Shopkeepers who fit out period interiors need a two-tier glazed shop counter. Larger goods are displayed below and small goods above. Customers look in from the front, both ends and above, and should also see the backs of the small goods. Assistants work in a narrow aisle behind. Two of them may serve at once, one at each end.

The counter must suit the dark polished joinery of a shop of about 1890. It stands in a dry, heated room at 35 to 65 % humidity. It is attended all day and emptied at night. It goes in through an ordinary shop doorway and is moved now and then for cleaning or refitting.

The maker is a shopfitter's joinery with saws, planers, routers, lathes, a veneer press and a spray room. It buys from the usual trade suppliers of timber, board, glass, plastics, ironmongery, castings, sheet metal and upholstery.

| Need | Target or limit |
|---|---|
| Volume | 30 a year |
| Overall size, length x depth x height | at most 2500 x 700 x 1250 mm |
| Openings from behind | two at once, each at least 400 mm wide |
| Height of goods passed through | 400 mm below, 250 mm above |
| Reach of any open part into the aisle | at most 50 mm |
| Hand force to open or shut | at most 20 N |
| Goods, spread | 60 kg below, 30 kg above, 20 kg on the top; everything must still open and shut |
| Push at the top edge, counter empty | 200 N without tipping |
| Moving | separates without tools into loads of at most 80 kg, loose parts out first |
| Glass within customers' reach | safety glass to EN 12600 |
| Broken pane | replaced on site without breaking a wooden joint |

---

### What the brief turns into

Three needs pull against each other: glass on four sides, a back that opens at both ends at once, and slim wood over a two-metre opening. The load cases are 60 kg on the lower deck, 30 kg on the upper floor, 20 kg on the top, and a 200 N push at the top edge.

I choose 2250 x 630 x 1095 mm. At the full 2500 mm the rear top rail's longest span would grow from 1014 to about 1140 mm, and its sag by about 1.6 times.

### Layout

| Choice | Option | Verdict |
|---|---|---|
| Carcass | One piece | About 114 kg; over 80 kg |
| | **Showcase standing on a lower case** | About 48 and 66 kg |
| Rear access | Hinged doors | A 400 mm opening puts a 400 mm leaf in the aisle |
| | Two sliding doors a tier | Opening one end covers the other |
| | **Four sliding doors in two tracks** | Both ends open together |
| Rear top rail | Clear span of 2074 mm | Sags about 48 mm and jams the doors |
| | **Two slim uprights** | Longest clear span 1014 mm |
| Joining the tiers | Screws or bolts | Need tools |
| | **Loose dowels** | Lifts off |

Masses, without doors:
- Lower case: 0.065 m³ of mahogany at 550 kg/m³ is 36 kg, glass 19 kg, deck and bearers 11 kg.
- Showcase: wood 15 kg, glass 25 kg, floor 8 kg.

Oak at 700 kg/m³ would take the lower case to about 76 kg, which leaves little margin, so I use mahogany. It also takes the dark finish.

### Doors that pass and lift out

The lower doors are 515 x 475 mm and the upper ones 530 x 318 mm, all 18 mm thick. Each runs on a 10 mm tongue in an 11.5 mm groove. The tracks are 22 mm apart, which leaves 4 mm between passing doors. Shut doors overlap by 20.5 mm below and 23.5 mm above.

Tongues engage 5 mm at head and foot. The head grooves are 15 mm deep below and 12 mm above, so a door has 10 or 7 mm of lift to clear its 5 mm bottom groove. A small block in one groove of each tier stops the middle pair. The upper track's outer lip is a separate strip on five screws.

The upper doors carry 3 mm mirrors facing the goods, each backed by a 3 mm panel. A mirror glued into a groove would cost a whole door when it broke, so the upper frames are rebated from the goods' side. The panel is glued into the rebate and braces the lapped corners. The mirror stands loose on the foot rail, and four beads of 8 x 6 mm lap its edges by at least 4 mm. Pins 15 mm long hold the beads, 7 mm deep in the frame. To change a mirror, lift the door out and prise off its beads.

The finger recesses, beads and pins are sunk, so nothing catches the next door.

### Holding up a slim back

The rear top rail is 64 x 24 mm, with two door grooves and a glass rebate cut from it. That leaves I of about 50,000 mm⁴. Half the top glass, the rail and half of 20 kg make 186 N along it, of which 91 N falls on the middle span. With E at 9000 MPa the sag is 5 x 91 x 1014³ / (384 x 9000 x 50,000) = 2.7 mm. If creep doubles the share from own weight, it becomes about 4 mm. The doors have 7 mm above their tongues.

The two uprights are 24 x 14 mm and stand behind the door overlaps, so shut doors hide them from the assistants, and customers see them against a stile. They are screwed to the sill and the rail.

The sill, with its glued track, and the lower head rail together cross 2020 mm. They carry about 500 N at the back. With a combined I of 1.5 million mm⁴ they sag 5 x 500 x 2020³ / (384 x 9000 x 1,500,000) = 4 mm, or about 6 mm after creep. The lower doors have 10 mm.

### Glass that comes out again

- **Lower panes**, 6 mm: the head sits in a groove and the foot on setting blocks. Loose beads press the pane on cork tape. Unscrew three beads and the foot swings in.
- **Showcase panes**, 4 mm: they stand in grooves. With the top pane and corner caps off, eight screws free the top frame and the panes slide up.
- **Top pane**, 6 mm: it lies flush in a rebate, lapped 12 mm and bedded in sealant. Even with 200 N at its middle, a strip as wide as its span sees 1.5 x 200 / 6² = 8 MPa, which is low for toughened glass.

Panes have 2 mm of room at their side edges for movement of the wood.

### Setting one tier on the other

Four 10 mm dowels stand 20 mm out of the lower case. Their holes are 12 mm wide with 24 mm mouths, which catch a dowel from 7 mm off centre. Weight holds the showcase down: even without its doors, it takes about 470 N x 0.28 m / 0.4 m = 330 N at the top edge to tip it off.

### Materials and processes at 30 a year

This number pays for cutters and jigs, but not for dies.

| Pieces | Material | Process | What it asks of the shape |
|---|---|---|---|
| Plinth boards, tracks, sill, frame rails, door frames | Mahogany | Sawn, routed | Grain lengthwise; grooves of cutter width |
| Ledges, glazing rails, facings, base mouldings, showcase posts, top rails, edges | Mahogany | Moulded, mitred where they turn a corner | Constant section, open to the cutter |
| Lower posts, pilasters | Mahogany | Sawn, routed, drilled | Chamfers end in the cutter's curve |
| Beads, door lip, slim uprights, door stops | Mahogany | Sawn, drilled where screwed or pinned | Plain rectangular strips |
| Foot brackets, corbels | Mahogany | Routed to a scroll | Inside corners of 5 mm radius or more |
| Deck; floor; door panels | Plywood, painted; oak-faced; mahogany-faced | Sawn, floor also routed | Stock sheet, edges hidden |
| Bearers | Pine | Sawn, routed | Out of sight |
| Corner caps and mounts | Nickel silver, 0.6 mm | Cut from sheet, bent, polished | One thickness, open bends |

**Bought:** toughened panes, mirrors, 10 x 40 beech dowels, wood screws, pins, cork tape, setting blocks and sealant.

### Order of assembly

1. Join the plinth boards and bearers; add ledges, deck and lower track.
2. Stand the posts and pilasters on dowels; add glazing rails and ornament.
3. Glue up the top frame and lower it on.
4. Glaze the lower case from inside.
5. Build the showcase from the sill and mouldings up. Fit its panes, top frame, top glass and metal corners.
6. Set the showcase on its dowels.

The doors can be stood in their tracks before each head rail goes on. Later they go in and out by lifting the head and swinging the foot.

### Check against the brief

| Target | Verdict |
|---|---|
| Volume | Met: 30 a year needs only cutters and jigs |
| Size | Met: 2250 x 630 x 1097 mm over the cap screws |
| Shop doorway | Met: each unit goes through endways, 630 mm wide |
| Two openings of 400 mm | Met: 494 mm at the narrowest |
| Goods height | Met: 465 mm below, 308 mm above |
| Reach into the aisle | Met: the doors stay within the depth |
| Hand force | Met by estimate: doors of 1.5 to 1.7 kg at friction 0.3 to 0.6 need 4 to 10 N; to be measured |
| Doors move under load | Met by beam sums: 4 of 7 mm used above, 6 of 10 mm below |
| 200 N push | Met: 1245 N x 0.25 m / 1.095 m = 284 N to tip |
| Moving | Met: two units of about 66 and 48 kg, no tools; weigh the first |
| Safety glass | To be tested: toughened panes, with the supplier's EN 12600 certificate |
| Pane replacement | Met: screws, pins, beads and sealant only, for the mirrors as for the clear panes. If an inner upper door catches as it swings out, it lifts straight up once the top frame is unscrewed |
| 35 to 65 % humidity | Met by estimate: mahogany moves up to 1.2 % across the grain. That is 0.9 mm in a 76 mm post, with 2 mm of room at the pane, and 0.1 mm in a door's tongue, with 1.5 mm of play |

Weak spots, open until the buyer agrees to them or the part changes:
- The rear top edge is visibly slim and sinks. At mid-length it drops about 5.5 mm under full load: 2.7 mm of its own, and nearly 3 mm as the sill sinks under the uprights. After creep it is about 8 mm. A third upright would help, but would stand in the middle opening. The upper doors are best lifted out near the counter's ends, where the rail sags least.
- Someone leaning 200 N on the middle of the bare rear rail bends it about 10 mm, so the doors may bind until they let go. Curing this takes a deeper rail or the third upright.
- The inner upper doors have little room to swing in, about half a degree by estimate. Try this on the first counter; if they catch, their head tongues must be made thinner.
- At most half the back opens at once. There is no lock or dust seal, and the lower doors have no finger recess yet; they need one like the upper doors'.

design.py (build123d, millimetres) builds the pieces and their assembly, and ends with product, the parts list, where each made piece names the folder of its shop programs. Its other words: bodies: what moves as one, the first standing still; joins: how the copies of a body hold; joints: a tree, each at 0 in the pose drawn; stops: copies that meet at the end of a range; order: each copy with the way it comes from, and how far; show: about six seconds of the product at work; in_place: wound, tied or threaded where it sits; carries: the load of its use; yearly: how many are made in a year; spec: the ratings, loads, sizes and flows of such a product. Part 1 of 2:

FILE: design.py
"""Two-tier glazed shop counter. The sliding doors face +x, the customer stands at -x.

Rails and mouldings are built with x along them, y inward from the counter's outline and z up.
A section is a list of corners, (y, z) or (y, z, radius). A hole is (mouth, direction, diameter, depth),
and then its countersink, if it has one.
"""
from build123d import *

# Exposed wooden edges are eased by sanding and drawn sharp
LENGTH, DEPTH, HEIGHT = 2250, 630, 1095
HL, HD = LENGTH / 2, DEPTH / 2
FIT, END_PLAY, PLY_PLAY = 0.2, 0.6, 1.5  # in glued housings, of a strip between posts, round deck and floor
PLY = 12  # deck and floor
DOWEL = (10, 40)  # stock beech dowels
LIP_SCREW, BEAD_SCREW, TOP_SCREW, FOOT_SCREW = (3, 20), (3, 25), (4, 50), (4, 80)  # countersunk wood screws
GLASS_GROOVE, GLASS_ROOM, GLASS_PLAY = 10, 2, 1  # depth of grooves and rebates, room at the edge, side play
BED = 2  # cork tape or sealant between glass and wood
BLOCK_L, BLOCK_T = 80, 3  # setting blocks, picked from 1 to 5 thick to suit each pane's height

# Plinth
BOARD, PLINTH_IN, PLINTH_H, DECK_Z = 22, 50, 128, 163
HOUSING = 8  # depth of rebates and housings
BEARERS = [-975, -325, 325, 975]
BREAK_AT, BREAK_W, BREAK_DEPTH = -538, 28, 4
LEDGE_IN, LEDGE_NOSE, LEDGE_H = 18, 13, DECK_Z - PLINTH_H
NOTCH_R = 4  # the ledge's hidden edge suits the cutter

# Lower posts and their ornament
POST_IN, POST_W, POST_T, PILASTER_W = 72, 76, 43, 56
POST_BACK = POST_IN + POST_T
FRAME_Z, TIER_Z = 657, 695
POST_H = FRAME_Z - DECK_Z
CHAMFER, CHAMFER_Z, CHAMFER_R = 16, (82, 372), 20
TRIM_W, TRIM_OFF, TRIM_PROUD, REEDS = 36, 7, 6, 4
TRENCH = 4  # housing for foot bracket, facing and corbel
FOOT_H, CORBEL_H, TOE = 120, 165, 50
PILASTERS = [k * (HL - POST_BACK - PILASTER_W / 2) for k in (-1, 0, 1)]
PEG_IN, POST_PEGS, PILASTER_PEG = 102, (14, 52), 9  # dowel centres

# Lower glazing and top frame
PANE, PANE_IN = 6, 85
GLAZING_IN, GLAZING_H = 78, 42
BEAD_SCREW_IN, END_BEAD_SCREWS, FRONT_BEAD_SCREWS, POST_BEAD_SCREWS = 105, (-130, 130), (-380, 0, 380), (-150, 150)
FRAME_H, EDGE_T = TIER_Z - FRAME_Z, 15
FRAME_BACK_W, FRAME_FRONT_TO, FRAME_END_W, CROSS_W = 64, 138, 110, 60
RAIL_PEG, RAIL_PEG_Z = 15, 22
LOCATOR_X, LOCATOR_IN, LOCATOR_PLAY, LEAD_IN = 150, 50, 2, 24  # dowels between the tiers, and the mouths of their holes

# Tracks and doors
DOOR_T, TONGUE, LIP, TRACK_PITCH = 18, 10, 5, 22  # a door runs on tongues that are flush with its outer face
DOOR_PLAY, TRACK_DEPTH, RUN_OUT = 1.5, 5, 4
LOWER_HEAD, UPPER_HEAD = 15, 12  # head grooves and tongues: a door lifts 5 and swings out at the foot
LOWER_TRACK_H, UPPER_TRACK_H, TRACK_W = 29, 23, 50
STOP_L, STOP_R, DOOR_GAP = 20, 1.5, 1  # the middle doors shut against a block in their groove
PANEL_T, MIRROR_T, PANEL_GROOVE, TENON, TENON_T = 6, 3, 18, 17.5, 6.6
STANDARD_W = 24  # uprights behind the doors' overlaps carry the slim head rail and tie it down
LOWER_DOOR_W, LOWER_STILE, UPPER_DOOR_W, UPPER_STILE = 515, 61, 530, 50
PULL_D, PULL_DEPTH, PULL_IN = 18, 8, 17
MIRROR_BEAD_W, MIRROR_BEAD_T, MIRROR_PIN_L = 8, 6, 15  # loose beads hold the mirrors from the goods' side
LONG_BEAD_PINS, SHORT_BEAD_PINS = (-190, 0, 190), (-90, 90)
LOWER_DOORS = [(0, -442), (1, -285), (1, 271), (0, 512)]  # track (0 is the outer one) and centre
UPPER_DOORS = [(1, -448), (0, -372), (0, 508), (1, 595)]

# Showcase
SET_BACK, SILL_H, BASE_H, BASE_BACK = 2, 45, 69, 75
SILL_W, FLOOR_REBATE = 64, 16
FLOOR_BOARDS, SEAM = 4, 1
NOTCH_AT, NOTCH_W, NOTCH_DEPTH = -527, 37, 20
LIP_SCREWS, LIP_SCREW_Z = [k * 475 for k in range(-2, 3)], 9
CASE_IN, CASE_POST_W, CASE_POST_T, CASE_POST_R = 62, 40, 26, 7
TOP_H, TOP_R = 24, 10
TOP_W, TOP_REBATE, TOP_GROOVE = 38, 14, 8
CASE_PANE, CASE_PANE_IN = 4, 66
TOP_SCREW_IN, FOOT_SCREW_IN, FRONT_POST_SCREW, BACK_POST_SCREW, BACK_FOOT_SCREWS = 78, 82, 94, 22, (10, 30)
SHEET, SHEET_GAP, PIN_D, PIN_L, PIN_HOLE = 0.6, 0.05, 1, 10, 1.2
MOUNT_W, MOUNT_TAB, MOUNT_SHOULDER, MOUNT_R = 43, 35, 57, 2
CAP_IN, CAP_W, CAP_LEG, CAP_DROP, CAP_REACH = 8, 62, 26, 15, 23
CAP_SCREW, CAP_SCREW_AT, CAP_SCREW_IN = (2, 12), 54, 79  # a round-head screw holds each cap on its end rail

# Sizes that follow
GROOVE_W = TONGUE + DOOR_PLAY
TRACKS = [LIP + GROOVE_W / 2 + k * TRACK_PITCH for k in (0, 1)]
LOWER_OPENING, UPPER_OPENING = LENGTH - 2 * POST_BACK, LENGTH - 2 * (CASE_IN + CASE_POST_T)
TOP_Z, SILL_Z = HEIGHT - TOP_H, TIER_Z + SILL_H
CASE_POST_H, POST_FOOT = TOP_Z - SILL_Z, BASE_H - SILL_H
LOWER_DOOR_Z, UPPER_DOOR_Z = DECK_Z + LOWER_TRACK_H - TRACK_DEPTH, SILL_Z + UPPER_TRACK_H - TRACK_DEPTH
LOWER_DOOR_H, UPPER_DOOR_H = FRAME_Z + TRACK_DEPTH - LOWER_DOOR_Z, TOP_Z + TRACK_DEPTH - UPPER_DOOR_Z
PLINTH_L = LENGTH - 2 * PLINTH_IN
PLINTH_SPAN = (PLINTH_IN + BOARD - HOUSING - HD, HD - BOARD + HOUSING)
DECK_SPAN = (POST_BACK - HD, PLINTH_SPAN[1])
GLAZING_SPAN = (POST_IN + POST_W - HD, HD - POST_W)
FRAME_SPAN = (FRAME_FRONT_TO - HD, HD - FRAME_BACK_W)
FLOOR_SPAN = (BASE_BACK - HD, HD - SET_BACK - SILL_W + FLOOR_REBATE)
PLINTH_END_L, DECK_W, GLAZING_END_L, FRAME_END_L, FLOOR_W = (b - a for a, b in (PLINTH_SPAN, DECK_SPAN, GLAZING_SPAN, FRAME_SPAN, FLOOR_SPAN))
FRAME_L, FLOOR_L, TOP_L = LENGTH - 2 * EDGE_T, LENGTH - 2 * BASE_BACK, LENGTH - 2 * CASE_IN
BAY_L = PILASTERS[2] - PILASTER_W
FACING_H = POST_H - FOOT_H - CORBEL_H - END_PLAY
REBATE_IN, BEAD_IN, REBATE_Z = PANE_IN - BED, PANE_IN + PANE, GLAZING_H - GLASS_GROOVE
SLOT_IN, PANE_SLOT, CASE_SLOT = PANE_IN - GLASS_PLAY, PANE + 2 * GLASS_PLAY, CASE_PANE + GLASS_PLAY
FRONT_GROOVE_L = 2 * (PILASTERS[2] + GLASS_GROOVE) - PILASTER_W + PANE_SLOT
SCARF_IN = BASE_BACK - SILL_H  # the sill's ends are cut at 45 degrees
STANDARDS = [k * (UPPER_OPENING / 2 - UPPER_DOOR_W + STANDARD_W / 2) for k in (-1, 1)]
TOP_BACK_W, LEDGE_Z, PANEL_SLOT = TRACK_W + TOP_REBATE, TOP_H - PANE - BED, TENON_T + FIT
STOP_H, STOP_NOTCH = TRACK_DEPTH - STOP_R, (STOP_L - DOOR_GAP) / 2
CASE_BACK, ON_SHEET = HD - SET_BACK, SHEET_GAP + SHEET
CASE_GROOVE_TO, LAP_TO, TOP_TO = CASE_POST_W - GLASS_GROOVE, CASE_IN + CASE_POST_T, CASE_IN + TOP_W


def between(opening):
    """The ends of a strip that goes between two posts."""
    return (END_PLAY - opening) / 2, (opening - END_PLAY) / 2


def slot(y, width, z, floor):
    """The corners of a groove in a section, from its side at y."""
    return [(y, z), (y, floor), (y + width, floor), (y + width, z)]


# Sections
LEDGE = [(LEDGE_IN, 0, 3), (POST_BACK, 0, NOTCH_R), (POST_BACK, LEDGE_H), (POST_IN, LEDGE_H), (LEDGE_IN, LEDGE_NOSE, 7)]
LEDGE_SLOPE = (LEDGE_H - LEDGE_NOSE) / (POST_IN - LEDGE_IN)
GLAZING = [(GLAZING_IN, 0), (POST_BACK, 0), (POST_BACK, REBATE_Z), (REBATE_IN, REBATE_Z), (REBATE_IN, GLAZING_H), (GLAZING_IN, GLAZING_H, 4)]
EDGE = [(EDGE_T, -5), (EDGE_T, FRAME_H), (0, FRAME_H, 9), (0, 26, 2), (4, 26), (4, 23), (1, 23, 3), (1, 15, 4),
        (8, 13, 4), (8, 5), (5, 5, 2), (5, -5, 5)]
BASE_FACE = [(46, BASE_H, 7), (46, 44, 13), (24, 44, 4), (24, 36, 2), (4, 36, 17), (4, 8, 14), (10, 0)]  # bead, cove, quirk, torus
BASE = [*BASE_FACE, (BASE_BACK + FLOOR_REBATE, 0), (BASE_BACK + FLOOR_REBATE, SILL_H - PLY), (BASE_BACK, SILL_H - PLY), (BASE_BACK, BASE_H)]


def top_edge(y):
    """The inner edge of a top rail, rebated so that the top pane lies flush"""
    return [(y, 0), (y, LEDGE_Z), (y - TOP_REBATE, LEDGE_Z), (y - TOP_REBATE, TOP_H)]


TOP_RAIL = [(CASE_IN, 0, 2), *slot(CASE_PANE_IN, CASE_SLOT, 0, TOP_GROOVE), *top_edge(TOP_TO), (CASE_IN, TOP_H, TOP_R)]
TOP_BACK = [(0, 0, 2), *[c for y in TRACKS for c in slot(y - GROOVE_W / 2, GROOVE_W, 0, UPPER_HEAD)], *top_edge(TOP_BACK_W), (0, TOP_H, TOP_R)]


def post_edge(x, floor):
    """The edge of a showcase post, grooved for a pane."""
    return [(b, a) for a, b in slot(CASE_PANE_IN, CASE_SLOT, x, floor)]


BACK_POST = [(0, CASE_IN + CASE_POST_T), (0, CASE_IN, CASE_POST_R), (-CASE_POST_W, CASE_IN),
             *post_edge(-CASE_POST_W, -CASE_GROOVE_TO), (-CASE_POST_W, CASE_IN + CASE_POST_T)]
FRONT_POST_TO = CASE_IN + CASE_POST_W
HALF_POST = [(FRONT_POST_TO, CASE_IN), *post_edge(FRONT_POST_TO, CASE_IN + CASE_GROOVE_TO)]
FRONT_POST = [(CASE_IN, CASE_IN, CASE_POST_R), *HALF_POST, (FRONT_POST_TO, FRONT_POST_TO), *[(b, a) for a, b in HALF_POST[::-1]]]

# Ornament: y is measured from the post's face
REED = TRIM_W / REEDS
FACING = [(TRIM_W / 2, TRENCH), (-TRIM_W / 2, TRENCH),
          *[(k * REED - TRIM_W / 2 + x, y - TRIM_PROUD, r) for k in range(REEDS) for x, y, r in ((0, 4, 0), (1, 0, 3), (REED - 1, 0, 3))],
          (TRIM_W / 2, 4 - TRIM_PROUD)]
CORBEL = [(TRENCH, 0), (TRENCH, CORBEL_H), (-42, CORBEL_H), (-42, 147, 5), (-54, 137, 14), (-55, 123, 5), (-60, 119), (-58, 101, 16),
          (-21, 80, 55), (-8, 35, 5), (-20, 28), (-20, 15, 10), (-TRIM_PROUD, 0)]
FOOT = [(TRENCH, TRENCH * LEDGE_SLOPE), (TRENCH, FOOT_H), (-TRIM_PROUD, FOOT_H), (-25, 99, 2), (-17, 89, 5), (-20, 42, 60),
        (-43, 19, 2), (-43, 9, 5), (-TOE - 2, 3, 8), (-TOE, -TOE * LEDGE_SLOPE)]

# Metal corners: the wooden face that each follows, and its pins and screws
MOUNT_PATH = [(CASE_IN, BASE_H + MOUNT_TAB), (CASE_IN, BASE_H, 2), *BASE_FACE[:-1], (8.5, 2)]
MOUNT_TAB_W = CASE_POST_W - CASE_POST_R
MOUNT_PINS = [((0, CASE_IN, BASE_H + 22), (0, 1, 0), PIN_HOLE), ((0, BASE_FACE[4][0], 16), (0, 1, 0), PIN_HOLE)]
CAP_PATH = [(CASE_IN + CAP_REACH, TOP_H), (CASE_IN, TOP_H, TOP_R), (CASE_IN, -CAP_DROP)]
CAP_OUTLINE = [(0, -CAP_DROP, 2), (0, TOP_H + 1), (-CAP_W, TOP_H + 1), (-CAP_W, 1, 6), (-CAP_LEG - 6, 1, 4), (-CAP_LEG, -CAP_DROP, 2)]
CAP_PINS = [((-16, CASE_IN, -10.5), (0, 1, 0), PIN_HOLE)]
CAP_SCREWS = [((-CAP_SCREW_AT, CAP_SCREW_IN, TOP_H), (0, 0, -1), CAP_SCREW[0] + FIT)]

# Dowel and screw holes
UP, DOWN, SIDES = (0, 0, 1), (0, 0, -1), (-1, 1)


def pegs(mouths, direction, play=0, *lead_in):
    return [(mouth, direction, DOWEL[0] + play, DOWEL[1] / 2 + 1, *lead_in) for mouth in mouths]


def clearance(mouths, direction, screw, thickness, sunk=True):
    return [(mouth, direction, screw[0] + 0.2, thickness + 2, *[2 * screw[0] + 0.4] * sunk) for mouth in mouths]


def pilots(mouths, direction, screw, passed):
    """Holes for the part of a screw that is left when it has passed through the other pieces."""
    return [(mouth, direction, round(0.7 * screw[0], 1), screw[1] - passed + 3.5) for mouth in mouths]


def bead_holes(screws):
    return clearance([(x, BEAD_SCREW_IN, GLASS_GROOVE) for x in screws], DOWN, BEAD_SCREW, GLASS_GROOVE)


def rail_pilots(screws):
    return pilots([(x, BEAD_SCREW_IN, REBATE_Z) for x in screws], DOWN, BEAD_SCREW, GLASS_GROOVE)


def post_pilots(width, rebated):
    return [h for k in rebated for h in pilots([(k * (width / 2 - GLASS_GROOVE), BEAD_SCREW_IN, POST_H / 2 + z) for z in POST_BEAD_SCREWS],
                                               (-k, 0, 0), BEAD_SCREW, GLASS_GROOVE)]


def upright_pilots(foot, head, passed=TOP_H):
    return (pilots([(x, y, 0) for x, y in foot], UP, FOOT_SCREW, SILL_H)
            + pilots([(x, y, CASE_POST_H) for x, y in head], DOWN, TOP_SCREW, passed))


def both_ends(points, height):
    return pegs([(x, y, 0) for x, y in points], UP) + pegs([(x, y, height) for x, y in points], DOWN)


def rail_ends(middle):
    return [h for k in SIDES for h in pegs([(k * FRAME_END_L / 2, middle + s * RAIL_PEG, RAIL_PEG_Z) for s in SIDES], (-k, 0, 0))]


END_PEG_IN = EDGE_T + 35
RAIL_PEGS = [c + s * RAIL_PEG for c in (END_PEG_IN - HL, 0, HL - END_PEG_IN) for s in SIDES]
PILASTER_PEGS = [(c + s * PILASTER_PEG, PEG_IN) for c in PILASTERS for s in SIDES]
POST_HOLES = both_ends([(POST_W / 2 - e, PEG_IN) for e in POST_PEGS], POST_H)
PILASTER_HOLES = both_ends([(s * PILASTER_PEG, PEG_IN) for s in SIDES], POST_H)
LEDGE_FRONT_HOLES = pegs([(x, y, LEDGE_H) for x, y in PILASTER_PEGS + [(k * (HL - PEG_IN), POST_IN + POST_PEGS[0]) for k in SIDES]], DOWN)
LEDGE_END_HOLES = pegs([(x, PEG_IN, LEDGE_H) for x in (*[HD - e for e in POST_PEGS], POST_IN + POST_PEGS[1] - HD)], DOWN)
FRAME_BACK_HOLES = pegs([(k * (HL - PEG_IN), e, 0) for k in SIDES for e in POST_PEGS], UP)
FRAME_FRONT_HOLES = pegs([(x, y, 0) for x, y in PILASTER_PEGS + [(k * (HL - PEG_IN), POST_IN + e) for k in SIDES for e in POST_PEGS]], UP)
FRAME_BACK_EDGE_HOLES, FRAME_FRONT_EDGE_HOLES = (pegs([(x, y, RAIL_PEG_Z) for x in RAIL_PEGS], (0, -1, 0)) for y in (FRAME_BACK_W, FRAME_FRONT_TO))
FRAME_END_HOLES, CROSS_HOLES = rail_ends(END_PEG_IN), rail_ends(0)
LOCATOR_HOLES = pegs([(k * LOCATOR_X, LOCATOR_IN, FRAME_H) for k in SIDES], DOWN)
LOCATOR_SEATS = pegs([(sum(FRAME_SPAN) / 2 + k * LOCATOR_X, LOCATOR_IN, 0) for k in SIDES], UP, LOCATOR_PLAY, LEAD_IN)
STANDARD_AT = [(x, TRACK_W + TOP_REBATE / 2) for x in STANDARDS]
FRONT_FEET, FRONT_HEADS = ([(FRONT_POST_SCREW, y), (y, FRONT_POST_SCREW)] for y in (FOOT_SCREW_IN, TOP_SCREW_IN))
BACK_POST_HOLES = upright_pilots([(-e, FOOT_SCREW_IN) for e in BACK_FOOT_SCREWS], [(-BACK_POST_SCREW, TOP_SCREW_IN)])
FRONT_POST_HOLES = upright_pilots(FRONT_FEET, FRONT_HEADS)
STANDARD_HOLES = upright_pilots([(0, TOP_REBATE / 2)], [(0, TOP_REBATE / 2)], LEDGE_Z)
BASE_FRONT_HOLES = clearance([(k * (HL - FRONT_POST_SCREW), FOOT_SCREW_IN, 0) for k in SIDES], UP, FOOT_SCREW, SILL_H - PLY)
BASE_END_HOLES = clearance([(FRONT_POST_SCREW - HD, FOOT_SCREW_IN, 0)], UP, FOOT_SCREW, SILL_H - PLY)
SILL_HOLES = clearance([(k * (HL - FOOT_SCREW_IN), e, 0) for k in SIDES for e in BACK_FOOT_SCREWS] + [(x, y, 0) for x, y in STANDARD_AT], UP, FOOT_SCREW, SILL_H)
FLOOR_HOLES = clearance([(k * (HL - x), y - BASE_BACK, PLY) for k in SIDES for x, y in FRONT_FEET]
                        + [(x, CASE_BACK - y - FLOOR_SPAN[0], PLY) for x, y in STANDARD_AT], DOWN, FOOT_SCREW, PLY, sunk=False)
TOP_FRONT_HOLES = clearance([(k * (HL - FRONT_POST_SCREW), TOP_SCREW_IN, TOP_H) for k in SIDES], DOWN, TOP_SCREW, TOP_H)
TOP_END_HOLES = clearance([(FRONT_POST_SCREW - HD, TOP_SCREW_IN, TOP_H)], DOWN, TOP_SCREW, TOP_H)
CAP_PILOTS = pilots([(x, CAP_SCREW_IN, TOP_H) for x in (CASE_IN + CAP_IN + CAP_SCREW_AT - HD, CASE_BACK - CAP_IN - CAP_SCREW_AT)], DOWN, CAP_SCREW, SHEET)
LAP_HOLES = clearance([(CASE_BACK - BACK_POST_SCREW, TOP_SCREW_IN, UPPER_HEAD)], DOWN, TOP_SCREW, UPPER_HEAD, sunk=False)
TOP_BACK_HOLES = (clearance([(k * (HL - TOP_SCREW_IN), BACK_POST_SCREW, TOP_H) for k in SIDES], DOWN, TOP_SCREW, TOP_H - UPPER_HEAD)
                  + clearance([(x, y, LEDGE_Z) for x, y in STANDARD_AT], DOWN, TOP_SCREW, LEDGE_Z))
LIP_HOLES = clearance([(x, 0, LIP_SCREW_Z) for x in LIP_SCREWS], (0, 1, 0), LIP_SCREW, LIP)
PILOT_HOLES = pilots([(x, LIP, LIP_SCREW_Z) for x in LIP_SCREWS], (0, 1, 0), LIP_SCREW, LIP)

ON_FLOOR = (Align.CENTER, Align.MIN, Align.MIN)
STANDING = (Align.CENTER, Align.CENTER, Align.MIN)


def section(corners):
    with BuildSketch() as sketch:
        Polygon(*[c[:2] for c in corners], align=None)
        for y, z, r in (c for c in corners if c[2:] and c[2]):
            fillet(sketch.vertices().sort_by_distance((y, z, 0))[0], r)
    return sketch.sketch


def drilled(blank, holes):
    with BuildPart() as part:
        add(blank)
        for mouth, direction, d, depth, *countersink in holes:
            with Locations(Plane(mouth, z_dir=direction)):
                Cylinder(d / 2, depth, align=STANDING, mode=Mode.SUBTRACT)
                for wide in countersink:
                    Cone(wide / 2, 0, wide / 2, align=STANDING, mode=Mode.SUBTRACT)
    return part.part


def board(length, width, height, inset=0):
    with BuildPart() as part:
        with Locations((0, inset, 0)):
            Box(length, width, height, align=ON_FLOOR)
    return part.part


def moulding(corners, start, end, mitres=0):
    """A length of moulding, mitred at its start (1) or at both ends (2)."""
    with BuildPart() as part:
        with BuildSketch(Plane.YZ.offset(start)):
            add(section(corners))
        extrude(amount=end - start, dir=(1, 0, 0))
        for x, inward in [(start, 1), (end, -1)][:mitres]:
            split(bisect_by=Plane((x, 0, 0), z_dir=(inward, -1, 0)))
    return part.part

def upright(corners, height):
    with BuildPart() as part:
        with BuildSketch():
            add(section(corners))
        extrude(amount=height, dir=UP)
    return part.part


def symmetric(half):
    return half + [(-x, *rest) for x, *rest in half[::-1]]


def other_hand(part):
    return part.mirror(Plane.YZ)

# Plinth

def plinth_side(inset, height):
    """A long plinth board, rebated for the ends and housed for the bearers."""
    with BuildPart() as part:
        add(board(PLINTH_L, BOARD, height, inset))
        with Locations([(k * (PLINTH_L - BOARD) / 2, inset + BOARD - HOUSING) for k in SIDES]):
            Box(BOARD, HOUSING, height, align=ON_FLOOR, mode=Mode.SUBTRACT)
        with Locations([(x, inset + BOARD - HOUSING) for x in BEARERS]):
            Box(BOARD + FIT, HOUSING, height, align=ON_FLOOR, mode=Mode.SUBTRACT)
    return part.part


def make_plinth_front():
    return plinth_side(PLINTH_IN, PLINTH_H)


def make_plinth_back():
    with BuildPart() as part:
        add(plinth_side(0, DECK_Z))
        with BuildSketch(Plane.XZ):  # seats of the end ledges
            with Locations([(k * HL, DECK_Z) for k in SIDES]):
                RectangleRounded(2 * POST_BACK, 2 * LEDGE_H, NOTCH_R)
        extrude(amount=-BOARD, mode=Mode.SUBTRACT)
        with Locations((0, BOARD - HOUSING, DECK_Z - PLY)):  # deck rebate
            Box(PLINTH_L, HOUSING, PLY, align=ON_FLOOR, mode=Mode.SUBTRACT)
        with Locations((BREAK_AT, 0)):
            Box(BREAK_W, BREAK_DEPTH, DECK_Z, align=ON_FLOOR, mode=Mode.SUBTRACT)
    return part.part


def make_plinth_end():
    return board(PLINTH_END_L, BOARD, PLINTH_H, PLINTH_IN)


def make_bearer():
    with BuildPart() as part:
        add(board(PLINTH_END_L, BOARD, DECK_Z - PLY))
        with BuildSketch(Plane.XZ):  # seat of the front ledge
            with Locations((-HD - sum(PLINTH_SPAN) / 2, DECK_Z)):
                RectangleRounded(2 * POST_BACK, 2 * LEDGE_H, NOTCH_R)
        extrude(amount=-BOARD, mode=Mode.SUBTRACT)
    return part.part


def make_ledge_front():
    return drilled(moulding(LEDGE, -HL, HL, 2), LEDGE_FRONT_HOLES)


def make_ledge_left():
    return drilled(moulding(LEDGE, -HD, HD, 1), LEDGE_END_HOLES)


def make_ledge_right():
    return other_hand(make_ledge_left())


def make_deck():
    return board(LOWER_OPENING - PLY_PLAY, DECK_W - PLY_PLAY, PLY, PLY_PLAY / 2)


# Lower case

def twin_track(opening, height):
    with BuildPart() as part:
        add(board(opening - END_PLAY, TRACK_W, height))
        with Locations([(0, y, height - TRACK_DEPTH) for y in TRACKS]):
            Box(opening, GROOVE_W, TRACK_DEPTH, align=STANDING, mode=Mode.SUBTRACT)
    return part.part


def make_lower_track():
    return twin_track(LOWER_OPENING, LOWER_TRACK_H)


def make_door_stop():
    return board(STOP_L, TONGUE, STOP_H, -TONGUE / 2)


def make_glazing_rail_end():
    return drilled(moulding(GLAZING, *between(GLAZING_END_L)), rail_pilots(END_BEAD_SCREWS))


def make_glazing_rail_front():
    return drilled(moulding(GLAZING, *between(BAY_L)), rail_pilots(FRONT_BEAD_SCREWS))


def bead(opening, screws):
    """A loose strip that fills the rebate behind a pane"""
    return drilled(board(opening - END_PLAY, POST_BACK - BEAD_IN, GLASS_GROOVE, BEAD_IN), bead_holes(screws))


def make_end_bead():
    return bead(GLAZING_END_L, END_BEAD_SCREWS)


def make_front_bead():
    return bead(BAY_L, FRONT_BEAD_SCREWS)


def make_post_bead():
    return bead(POST_H, POST_BEAD_SCREWS)


def post(width, trim_at, rebated):
    with BuildPart() as part:
        add(board(width, POST_T, POST_H, POST_IN))
        with Locations((trim_at, POST_IN)):
            Box(TRIM_W + FIT, TRENCH, POST_H, align=ON_FLOOR, mode=Mode.SUBTRACT)
        with Locations([(k * width / 2, REBATE_IN) for k in rebated]):  # rebates for pane and bead
            Box(2 * GLASS_GROOVE, POST_T, POST_H, align=ON_FLOOR, mode=Mode.SUBTRACT)
    return drilled(part.part, post_pilots(width, rebated))


def make_post_left():
    with BuildPart() as part:
        add(post(POST_W, -TRIM_OFF, [-1]))
        with BuildSketch(Plane((POST_W / 2 - CHAMFER / 2, POST_IN + CHAMFER / 2, sum(CHAMFER_Z) / 2), x_dir=UP, z_dir=(1, 1, 0))):
            with Locations((0, CHAMFER_R)):  # stopped chamfer
                SlotCenterToCenter(CHAMFER_Z[1] - CHAMFER_Z[0], 2 * CHAMFER_R)
        extrude(amount=CHAMFER, both=True, mode=Mode.SUBTRACT)
    return drilled(part.part, POST_HOLES)


def make_post_right():
    return other_hand(make_post_left())


def make_pilaster():
    return drilled(post(PILASTER_W, 0, SIDES), PILASTER_HOLES)


def make_corner_pilaster():
    return drilled(post(PILASTER_W, 0, [1]), PILASTER_HOLES)


def make_foot_bracket():
    return moulding(FOOT, -TRIM_W / 2, TRIM_W / 2)


def make_facing():
    return upright(FACING, FACING_H)


def make_corbel():
    return moulding(CORBEL, -TRIM_W / 2, TRIM_W / 2)


def make_frame_back():
    with BuildPart() as part:
        add(board(FRAME_L, FRAME_BACK_W, FRAME_H))
        with BuildSketch():  # the doors' two stopped grooves
            with Locations([(0, y) for y in TRACKS]):
                RectangleRounded(LOWER_OPENING + 2 * RUN_OUT, GROOVE_W, RUN_OUT)
        extrude(amount=LOWER_HEAD, mode=Mode.SUBTRACT)
    return drilled(part.part, FRAME_BACK_HOLES + FRAME_BACK_EDGE_HOLES)


def glazed_rail(length, width, groove_length):
    with BuildPart() as part:
        add(board(length, width, FRAME_H, EDGE_T))
        with BuildSketch():
            with Locations((0, SLOT_IN + PANE_SLOT / 2)):
                RectangleRounded(groove_length, PANE_SLOT, 3)
        extrude(amount=GLASS_GROOVE, mode=Mode.SUBTRACT)
    return part.part


def make_frame_front():
    return drilled(glazed_rail(FRAME_L, FRAME_FRONT_TO - EDGE_T, FRONT_GROOVE_L), FRAME_FRONT_HOLES + FRAME_FRONT_EDGE_HOLES)


def make_frame_end():
    return drilled(glazed_rail(FRAME_END_L, FRAME_END_W, DEPTH), FRAME_END_HOLES + LOCATOR_HOLES)


def make_cross_rail():
    return drilled(board(FRAME_END_L, CROSS_W, FRAME_H, -CROSS_W / 2), CROSS_HOLES)


def make_edge_front():
    return moulding(EDGE, -HL, HL, 2)


def make_edge_left():
    return moulding(EDGE, -HD, HD, 1)


def make_edge_right():
    return other_hand(make_edge_left())


# Showcase

def base_moulding(start, end, mitres, groove_to):
    with BuildPart() as part:
        add(moulding(BASE, start, end, mitres))
        with BuildSketch(Plane.XY.offset(BASE_H)):  # glass groove
            with Locations(((start + groove_to) / 2, CASE_PANE_IN + CASE_SLOT / 2)):
                SlotCenterToCenter(groove_to - start, CASE_SLOT)
        extrude(amount=-GLASS_GROOVE, mode=Mode.SUBTRACT)
    return part.part


def make_base_front():
    return drilled(base_moulding(-HL, HL, 2, HL), BASE_FRONT_HOLES)


def make_base_left():
    with BuildPart() as part:
        add(base_moulding(-HD, CASE_BACK, 1, CASE_BACK - CASE_GROOVE_TO))
        with BuildSketch(Plane.YZ.offset(CASE_BACK)):  # splayed rebate for the sill
            Polygon((SCARF_IN, 0), (SCARF_IN + BASE_H, 0), (SCARF_IN + BASE_H, BASE_H), align=None)
        extrude(amount=-SILL_W, mode=Mode.SUBTRACT)
    return drilled(part.part, LOCATOR_SEATS + BASE_END_HOLES)


def make_base_right():
    return other_hand(make_base_left())


def make_sill():
    with BuildPart() as part:
        with BuildSketch(Plane.XZ):
            Trapezoid(LENGTH - 2 * SCARF_IN, SILL_H, 45, align=(Align.CENTER, Align.MIN))
        extrude(amount=-SILL_W)
        with Locations((0, SILL_W - FLOOR_REBATE, SILL_H - PLY)):
            Box(LENGTH, FLOOR_REBATE, PLY, align=ON_FLOOR, mode=Mode.SUBTRACT)
        with Locations((NOTCH_AT, 0)):
            Box(NOTCH_W, NOTCH_DEPTH, SILL_H, align=ON_FLOOR, mode=Mode.SUBTRACT)
    return drilled(part.part, SILL_HOLES)


SEAMS = [k * FLOOR_W / FLOOR_BOARDS for k in range(1, FLOOR_BOARDS)]


def make_floor():
    with BuildPart() as part:
        add(board(FLOOR_L - PLY_PLAY, FLOOR_W - PLY_PLAY, PLY, PLY_PLAY / 2))
        with BuildSketch(Plane.YZ):
            with Locations([(y, PLY) for y in SEAMS]):
                RegularPolygon(SEAM, 4)
        extrude(amount=HL, both=True, mode=Mode.SUBTRACT)
    return drilled(part.part, FLOOR_HOLES)


def make_upper_track():
    with BuildPart() as part:
        add(twin_track(UPPER_OPENING, UPPER_TRACK_H))
        split(bisect_by=Plane((0, LIP, 0), z_dir=(0, 1, 0)))  # the outer lip is screwed on
    return drilled(part.part, PILOT_HOLES)


def make_door_lip():
    return drilled(board(UPPER_OPENING - END_PLAY, LIP, UPPER_TRACK_H), LIP_HOLES)


def make_upper_standard():
    return drilled(board(STANDARD_W, TOP_REBATE, CASE_POST_H), STANDARD_HOLES)


def make_back_post_left():
    with BuildPart() as part:
        add(upright(BACK_POST, CASE_POST_H))
        Box(DEPTH, BASE_BACK, POST_FOOT, align=ON_FLOOR, mode=Mode.SUBTRACT)  # laps the base moulding
    return drilled(part.part, BACK_POST_HOLES)


def make_back_post_right():
    return other_hand(make_back_post_left())


def make_front_post():
    with BuildPart() as part:
        add(upright(FRONT_POST, CASE_POST_H))
        with Locations(Rot(0, 0, 0), Rot(0, 0, -90)):  # laps both base mouldings
            Box(DEPTH, BASE_BACK, POST_FOOT, align=ON_FLOOR, mode=Mode.SUBTRACT)
    return drilled(part.part, FRONT_POST_HOLES)


def make_top_rail_back():
    with BuildPart() as part:
        add(moulding(TOP_BACK, -TOP_L / 2, TOP_L / 2))
        with Locations([(k * HL, LIP) for k in SIDES]):  # halved over the end rails, behind the lip
            Box(2 * LAP_TO, TOP_BACK_W, UPPER_HEAD, align=ON_FLOOR, mode=Mode.SUBTRACT)
        with Locations([(k * HL, TRACK_W) for k in SIDES]):  # the glass ledge stops at the end rails
            Box(2 * TOP_TO, TOP_REBATE, TOP_H, align=ON_FLOOR, mode=Mode.SUBTRACT)
        with BuildSketch(Plane.XZ):  # ends rounded like the end rails
            RectangleRounded(TOP_L, 2 * TOP_H, TOP_R)
        extrude(amount=-TOP_BACK_W, mode=Mode.INTERSECT)
    return drilled(part.part, TOP_BACK_HOLES)


def make_top_rail_front():
    return drilled(moulding(TOP_RAIL, -HL, HL, 2), TOP_FRONT_HOLES)


LAP_FROM, LAP_END = CASE_BACK - TRACK_W, CASE_BACK - LIP - FIT


def make_top_rail_left():
    with BuildPart() as part:
        add(moulding(TOP_RAIL, -HD, LAP_END, 1))
        with Locations((LAP_FROM, 0, UPPER_HEAD), (LAP_FROM, LAP_TO, 0)):  # leaves the lap, which lies on the back post
            Box(TRACK_W, TOP_TO, TOP_H, align=Align.MIN, mode=Mode.SUBTRACT)
    return drilled(part.part, TOP_END_HOLES + LAP_HOLES + CAP_PILOTS)


def make_top_rail_right():
    return other_hand(make_top_rail_left())


def metal_corner(path, outline, reach, holes):
    """Sheet that follows a wooden face, cut to an outline as seen from the counter's end."""
    wood = section([*path, (2 * CASE_IN, path[-1][1]), (2 * CASE_IN, path[0][1])])
    with BuildPart() as part:
        with BuildSketch(Plane.YZ):
            add(offset(wood, ON_SHEET, mode=Mode.PRIVATE))
            add(offset(wood, SHEET_GAP, mode=Mode.PRIVATE), mode=Mode.SUBTRACT)
        extrude(amount=CAP_W, both=True)
        with BuildSketch(Plane.XZ):
            add(section(outline))
        extrude(amount=reach, dir=(0, 1, 0), mode=Mode.INTERSECT)
        before, end = (Vector(0, *c[:2]) for c in path[-2:])
        split(bisect_by=Plane(end, z_dir=before - end))
    return drilled(part.part, [(Vector(at) - Vector(way), way, d, 2) for at, way, d in holes])


def make_mount():
    top = MOUNT_PATH[0][1]
    front_view = [(MOUNT_W / 2, 0), (MOUNT_W / 2, BASE_H + 1), (MOUNT_TAB_W / 2, BASE_H + 1), (MOUNT_TAB_W / 2, top, MOUNT_R)]
    top_view = [(MOUNT_W / 2, 0), (MOUNT_W / 2, MOUNT_SHOULDER, MOUNT_R), (MOUNT_TAB_W / 2, MOUNT_SHOULDER), (MOUNT_TAB_W / 2, CASE_IN)]
    with BuildPart() as part:
        add(metal_corner(MOUNT_PATH, symmetric(front_view), CASE_IN, MOUNT_PINS))
        add(upright(symmetric(top_view), top), mode=Mode.INTERSECT)  # the shoulders lie flat on the moulding
    return part.part


def make_cap_left():
    return metal_corner(CAP_PATH, CAP_OUTLINE, CAP_PATH[0][0], CAP_PINS + CAP_SCREWS)


def make_cap_right():
    return other_hand(make_cap_left())

# Doors: the pieces lie flat, with the outer face on top

def door_member(length, width, rebated):
    with BuildPart() as part:
        add(board(length, width, DOOR_T))
        with Locations((0, width, DOOR_T / 2)):
            Box(length, 2 * PANEL_GROOVE, PANEL_SLOT, mode=Mode.SUBTRACT)
        if rebated:  # opens the groove to the goods' side
            with Locations((0, width, 0)):
                Box(length, 2 * PANEL_GROOVE, DOOR_T, mode=Mode.SUBTRACT)
    return part.part


def door_stile(height, stile, head, rebated=False):
    with BuildPart() as part:
        add(door_member(height, stile, rebated))
        with Locations([(k * height / 2, 0) for k in SIDES]):  # leaves the tongues
            Box(2 * head, stile, DOOR_T - TONGUE, align=ON_FLOOR, mode=Mode.SUBTRACT)
        with BuildSketch():  # notches for the door stop, at both ends so that the stile has no hand
            with Locations([(k * height / 2, 0) for k in SIDES]):
                RectangleRounded(2 * TRACK_DEPTH, 2 * STOP_NOTCH, STOP_R)
        extrude(amount=DOOR_T, mode=Mode.SUBTRACT)
    return part.part


def door_rail(door_width, stile, head, rebated=False):
    """A rail with a tenon at each end, or with a lap if the frame is rebated."""
    shoulders = door_width - 2 * stile
    with BuildPart() as part:
        add(door_member(shoulders + 2 * TENON, stile, rebated))
        with Locations([(k * (shoulders + TENON) / 2, 0, z) for k in SIDES for z in (0, (DOOR_T + TENON_T) / 2)[rebated:]]):
            Box(TENON, stile, (DOOR_T - TENON_T) / 2, align=ON_FLOOR, mode=Mode.SUBTRACT)
        Box(door_width, head, DOOR_T - TONGUE, align=ON_FLOOR, mode=Mode.SUBTRACT)  # leaves the tongue
    return part.part


def door_panel(door_width, door_height, stile, thickness):
    width, height = (size - 2 * (stile - PANEL_GROOVE + GLASS_ROOM) for size in (door_width, door_height))
    return board(width, height, thickness, -height / 2)


def make_lower_stile():
    return door_stile(LOWER_DOOR_H, LOWER_STILE, LOWER_HEAD)


def make_lower_rail():
    return door_rail(LOWER_DOOR_W, LOWER_STILE, LOWER_HEAD)


def make_lower_panel():
    return door_panel(LOWER_DOOR_W, LOWER_DOOR_H, LOWER_STILE, PANEL_T)


PULL_HOLES = [((0, PULL_IN, DOOR_T), DOWN, PULL_D, PULL_DEPTH)]


def make_upper_stile():
    return drilled(door_stile(UPPER_DOOR_H, UPPER_STILE, UPPER_HEAD, rebated=True), PULL_HOLES)


def make_upper_rail():
    return door_rail(UPPER_DOOR_W, UPPER_STILE, UPPER_HEAD, rebated=True)


def make_upper_panel():
    return door_panel(UPPER_DOOR_W, UPPER_DOOR_H, UPPER_STILE, PANEL_T - MIRROR_T)


MIRROR_REBATE = [size - 2 * (UPPER_STILE - PANEL_GROOVE) for size in (UPPER_DOOR_W, UPPER_DOOR_H)]


def mirror_bead_holes(pins):
    return [((x, MIRROR_BEAD_W, MIRROR_BEAD_T / 2), (0, -1, 0), PIN_HOLE, MIRROR_BEAD_W + 1) for x in pins]


def make_long_mirror_bead():
    return drilled(board(MIRROR_REBATE[0] - END_PLAY, MIRROR_BEAD_W, MIRROR_BEAD_T), mirror_bead_holes(LONG_BEAD_PINS))


def make_short_mirror_bead():
    return drilled(board(MIRROR_REBATE[1] - 2 * MIRROR_BEAD_W - END_PLAY, MIRROR_BEAD_W, MIRROR_BEAD_T), mirror_bead_holes(SHORT_BEAD_PINS))


# Bought

def make_mirror():
    return door_panel(UPPER_DOOR_W, UPPER_DOOR_H, UPPER_STILE, MIRROR_T)


def make_dowel(d, length):
    with BuildPart() as part:
        Cylinder(d / 2 - 0.04, length)
    return part.part


def make_screw(d, length):
    with BuildPart() as part:
        with BuildSketch(Plane.XZ):
            Polygon((0, 0), (0, -length), (d / 30, -length), (d / 2, 1.2 * d - length), (d / 2, -d / 2), (d, 0), align=None)
        revolve()
    return part.part


def make_cap_screw(d, length):
    with BuildPart() as part:
        Cylinder(d, 0.7 * d, align=STANDING)
        fillet(part.edges().sort_by(Axis.Z)[-1], 0.6 * d)
        Cylinder(d / 2, length, align=(Align.CENTER, Align.CENTER, Align.MAX))
    return part.part


def make_pin(length=PIN_L):
    with BuildPart() as part:
        Cylinder(PIN_D / 2, length, align=STANDING)
        Cylinder(PIN_D, 0.6, align=(Align.CENTER, Align.CENTER, Align.MAX))
    return part.part


GLASS_IN = GLASS_GROOVE - GLASS_ROOM
PANE_Z, CASE_PANE_Z = DECK_Z + REBATE_Z + BLOCK_T, TIER_Z + BASE_H - GLASS_GROOVE + BLOCK_T
PANE_H, CASE_PANE_H = FRAME_Z + GLASS_IN - PANE_Z, TOP_Z + TOP_GROOVE - BED - CASE_PANE_Z
CASE_END_SPAN = (FRONT_POST_TO - HD, CASE_BACK - CASE_POST_W)
TOP_OPENING = (LENGTH - 2 * TOP_TO, CASE_BACK - TOP_BACK_W + HD - TOP_TO)
TOP_COVER, CASE_GLASS_IN = TOP_REBATE - GLASS_ROOM, CASE_PANE_IN + GLASS_PLAY / 2
GLASS = {  # length, width, height, inset
    "Lower end pane": (GLAZING_END_L + 2 * GLASS_IN, PANE, PANE_H, PANE_IN),
    "Lower front pane": (BAY_L + 2 * GLASS_IN, PANE, PANE_H, PANE_IN),
    "Upper end pane": (CASE_END_SPAN[1] - CASE_END_SPAN[0] + 2 * GLASS_IN, CASE_PANE, CASE_PANE_H, CASE_GLASS_IN),
    "Upper front pane": (LENGTH - 2 * (FRONT_POST_TO - GLASS_IN), CASE_PANE, CASE_PANE_H, CASE_GLASS_IN),
    "Top pane": (TOP_OPENING[0] + 2 * TOP_COVER, TOP_OPENING[1] + 2 * TOP_COVER, PANE, TOP_TO - TOP_COVER),
}


def make_pane(name):
    return board(*GLASS[name])


def make_block(pane):
    _, width, _, inset = GLASS[pane]
    return board(BLOCK_L, width, BLOCK_T, inset)


def make_head_tape(pane):
    """The soft bed through which a showcase pane carries its slim top rail"""
    length, width, _, inset = GLASS[pane]
    return board(length, width, BED, inset)


def make_rebate_tape(pane):
    """Tape along the foot and the sides of a lower rebate; the beads press the pane on it"""
    length, height, width = GLASS[pane][0], FRAME_Z - PANE_Z, GLASS_GROOVE - BLOCK_T
    with BuildPart() as part:
        add(board(length, BED, height, REBATE_IN))
        add(Pos(Z=width) * board(length - 2 * width, BED, height, REBATE_IN), mode=Mode.SUBTRACT)
    return part.part


def make_top_bed():
    """Sealant under and round the top pane: it seals the top and ties the long rails together, and is cut to free the pane"""
    with BuildPart() as part:
        add(board(*[size + 2 * TOP_REBATE for size in TOP_OPENING], PANE + BED, TOP_TO - TOP_REBATE))
        add(board(*TOP_OPENING, BED, TOP_TO), mode=Mode.SUBTRACT)
        add(Pos(Z=BED) * make_pane("Top pane"), mode=Mode.SUBTRACT)
    return part.part


# Places

def side(angle, half):
    return lambda z=0, x=0, y=0: Rot(0, 0, angle) * Pos(x, y - half, z)


left, back, right, front = side(0, HL), side(90, HD), side(180, HL), side(270, HD)


def ends(z, span):
    return [left(z, sum(span) / 2), right(z, -sum(span) / 2)]


def corners(z, at_back, at_front):
    """The places of left-hand and of right-hand corner pieces, each back then front."""
    return [left(z, at_back), right(z, at_front)], [right(z, -at_back), left(z, -at_front)]


def doors(tier, z, height, inset=0):
    return [back(z + height / 2, y, inset + TRACKS[track] - TONGUE / 2 + DOOR_T) * Rot(90, 0, 0) for track, y in tier]


def members(places, angle, size):
    return [p * Rot(0, 0, a) * Pos(0, -size / 2) for p in places for a in (angle, angle + 180)]


def in_holes(places, holes, proud=0):
    return [p * Plane(Vector(h[0]) - Vector(h[1]) * proud, z_dir=h[1]).location for p in places for h in holes]


def screws(places, holes, proud=0):
    return [p * Rot(180, 0, 0) for p in in_holes(places, holes, proud)]


def blocks(places, pane):
    return [p * Pos(k * GLASS[pane][0] / 4, 0, -BLOCK_T) for p in places for k in SIDES]


def mirrored(holes):
    return [((-at[0], *at[1:]), (-way[0], *way[1:]), *rest) for at, way, *rest in holes]


LEFT_POSTS, RIGHT_POSTS = corners(DECK_Z, HD - POST_W / 2, HD - POST_IN - POST_W / 2)
PILASTER_AT = [front(DECK_Z, x) for x in PILASTERS]
TRIM_AT = [p * Pos(x, POST_IN) for places, x in ((LEFT_POSTS, -TRIM_OFF), (RIGHT_POSTS, TRIM_OFF), (PILASTER_AT, 0)) for p in places]
CORNER_PILASTER_AT = [PILASTER_AT[0], PILASTER_AT[2] * Pos(Z=POST_H) * Rot(0, 180, 0)]
END_BAYS, FRONT_BAYS = ends(DECK_Z, GLAZING_SPAN), [front(DECK_Z, k * PILASTERS[2] / 2) for k in SIDES]
END_PANE_AT, FRONT_PANE_AT = ([p * Pos(Z=PANE_Z - DECK_Z) for p in bays] for bays in (END_BAYS, FRONT_BAYS))
END_BEAD_AT, FRONT_BEAD_AT = ([p * Pos(Z=REBATE_Z) for p in bays] for bays in (END_BAYS, FRONT_BAYS))
POST_BEAD_AT = [p * Pos(k * (length / 2 + GLASS_GROOVE), 0, POST_H / 2) * Rot(0, -90 * k, 0)
                for bays, length in ((END_BAYS, GLAZING_END_L), (FRONT_BAYS, BAY_L)) for p in bays for k in SIDES]
CASE_END_AT, CASE_FRONT_AT = ends(CASE_PANE_Z, CASE_END_SPAN), [front(CASE_PANE_Z)]
FRAME_END_AT = ends(FRAME_Z, FRAME_SPAN)
CROSS_AT = Pos(sum(FRAME_SPAN) / 2, 0, FRAME_Z)
BACK_POST_AT = [left(SILL_Z, CASE_BACK), right(SILL_Z, -CASE_BACK)]
FRONT_POST_AT = [left(SILL_Z, -HD), front(SILL_Z, -HL)]
LEFT_CAPS, RIGHT_CAPS = corners(TOP_Z, CASE_BACK - CAP_IN, HD - CASE_IN - CAP_IN)
MOUNT_AT = sum(corners(TIER_Z, CASE_BACK - CASE_POST_R - MOUNT_TAB_W / 2, HD - FRONT_POST_TO + MOUNT_TAB_W / 2), [])
LOWER_AT, UPPER_AT = doors(LOWER_DOORS, LOWER_DOOR_Z, LOWER_DOOR_H), doors(UPPER_DOORS, UPPER_DOOR_Z, UPPER_DOOR_H, SET_BACK)
PANEL_Z = (DOOR_T + PANEL_SLOT) / 2 - PANEL_T  # a panel lies against the outer cheek of its groove
ON_MIRRORS = [p * Pos(Z=PANEL_Z - MIRROR_BEAD_T) for p in UPPER_AT]
LONG_BEAD_AT, SHORT_BEAD_AT = members(ON_MIRRORS, 0, MIRROR_REBATE[1]), members(ON_MIRRORS, 90, MIRROR_REBATE[0])

if __name__ == "__main__":
    dowel, pin = make_dowel(*DOWEL), make_pin()

    def at(places, piece):
        return [p * piece for p in places]

    assembly = Compound(children=[
        front() * make_plinth_front(),  # Plinth front-1
        back() * make_plinth_back(),  # Plinth back-1
        *at(ends(0, PLINTH_SPAN), make_plinth_end()),  # Plinth end
        *at([Pos(sum(PLINTH_SPAN) / 2, y - BOARD / 2) for y in BEARERS], make_bearer()),  # Bearer
        front(PLINTH_H) * make_ledge_front(),  # Ledge front-1
        left(PLINTH_H) * make_ledge_left(),  # Ledge left-1
        right(PLINTH_H) * make_ledge_right(),  # Ledge right-1
        front(DECK_Z - PLY, y=POST_BACK) * make_deck(),  # Deck-1
        back(DECK_Z) * make_lower_track(),  # Lower track-1
        *at([back(LOWER_DOOR_Z, y=TRACKS[1]), back(UPPER_DOOR_Z, y=SET_BACK + TRACKS[0])], make_door_stop()),  # Door stop
        *at(END_BAYS, make_glazing_rail_end()),  # Glazing rail end
        *at(FRONT_BAYS, make_glazing_rail_front()),  # Glazing rail front
        *at(LEFT_POSTS, make_post_left()),  # Post left
        *at(RIGHT_POSTS, make_post_right()),  # Post right
        PILASTER_AT[1] * make_pilaster(),  # Pilaster-1
        *at(CORNER_PILASTER_AT, make_corner_pilaster()),  # Corner pilaster
        *at(TRIM_AT, make_foot_bracket()),  # Foot bracket
        *at([p * Pos(Z=FOOT_H + END_PLAY / 2) for p in TRIM_AT], make_facing()),  # Facing
        *at([p * Pos(Z=POST_H - CORBEL_H) for p in TRIM_AT], make_corbel()),  # Corbel
        *at(END_PANE_AT, make_pane("Lower end pane")),  # Lower end pane
        *at(FRONT_PANE_AT, make_pane("Lower front pane")),  # Lower front pane
        *at(END_PANE_AT, make_rebate_tape("Lower end pane")),  # End rebate tape
        *at(FRONT_PANE_AT, make_rebate_tape("Lower front pane")),  # Front rebate tape
        *at(blocks(END_PANE_AT, "Lower end pane") + blocks(FRONT_PANE_AT, "Lower front pane"), make_block("Lower end pane")),  # Lower block
        *at(END_BEAD_AT, make_end_bead()),  # End bead
        *at(FRONT_BEAD_AT, make_front_bead()),  # Front bead
        *at(POST_BEAD_AT, make_post_bead()),  # Post bead
        *at(screws(END_BEAD_AT, bead_holes(END_BEAD_SCREWS)) + screws(FRONT_BEAD_AT, bead_holes(FRONT_BEAD_SCREWS))
            + screws(POST_BEAD_AT, bead_holes(POST_BEAD_SCREWS)), make_screw(*BEAD_SCREW)),  # Bead screw
        back(FRAME_Z) * make_frame_back(),  # Frame back-1
        front(FRAME_Z) * make_frame_front(),  # Frame front-1
        *at(FRAME_END_AT, make_frame_end()),  # Frame end
        CROSS_AT * make_cross_rail(),  # Cross rail-1
        front(FRAME_Z) * make_edge_front(),  # Edge front-1
        left(FRAME_Z) * make_edge_left(),  # Edge left-1
        right(FRAME_Z) * make_edge_right(),  # Edge right-1
        *at(in_holes(LEFT_POSTS, POST_HOLES) + in_holes(RIGHT_POSTS, mirrored(POST_HOLES)) + in_holes(PILASTER_AT, PILASTER_HOLES), dowel),  # Post dowel
        *at(in_holes(FRAME_END_AT, FRAME_END_HOLES) + in_holes([CROSS_AT], CROSS_HOLES), dowel),  # Frame dowel
        *at(in_holes(FRAME_END_AT, LOCATOR_HOLES), dowel),  # Locating dowel
        *at(members(LOWER_AT, 90, LOWER_DOOR_W), make_lower_stile()),  # Lower stile
        *at(members(LOWER_AT, 0, LOWER_DOOR_H), make_lower_rail()),  # Lower rail
        *at([p * Pos(Z=PANEL_Z) for p in LOWER_AT], make_lower_panel()),  # Lower panel
        front(TIER_Z) * make_base_front(),  # Base front-1
        left(TIER_Z) * make_base_left(),  # Base left-1
        right(TIER_Z) * make_base_right(),  # Base right-1
        back(TIER_Z, y=SET_BACK) * make_sill(),  # Sill-1
        front(SILL_Z - PLY, y=BASE_BACK) * make_floor(),  # Floor-1
        back(SILL_Z, y=SET_BACK) * make_upper_track(),  # Upper track-1
        back(SILL_Z, y=SET_BACK) * make_door_lip(),  # Door lip-1
        *at(screws([back(SILL_Z, y=SET_BACK)], LIP_HOLES), make_screw(*LIP_SCREW)),  # Lip screw
        *at([back(SILL_Z, x, SET_BACK + TRACK_W) for x in STANDARDS], make_upper_standard()),  # Upper standard
        BACK_POST_AT[0] * make_back_post_left(),  # Back post left-1
        BACK_POST_AT[1] * make_back_post_right(),  # Back post right-1
        *at(FRONT_POST_AT, make_front_post()),  # Front post
        *at(screws([back(TIER_Z, y=SET_BACK)], SILL_HOLES) + screws([front(TIER_Z)], BASE_FRONT_HOLES) + screws([left(TIER_Z)], BASE_END_HOLES)
            + screws([right(TIER_Z)], mirrored(BASE_END_HOLES)), make_screw(*FOOT_SCREW)),  # Foot screw
        *at(CASE_END_AT, make_pane("Upper end pane")),  # Upper end pane
        CASE_FRONT_AT[0] * make_pane("Upper front pane"),  # Upper front pane-1
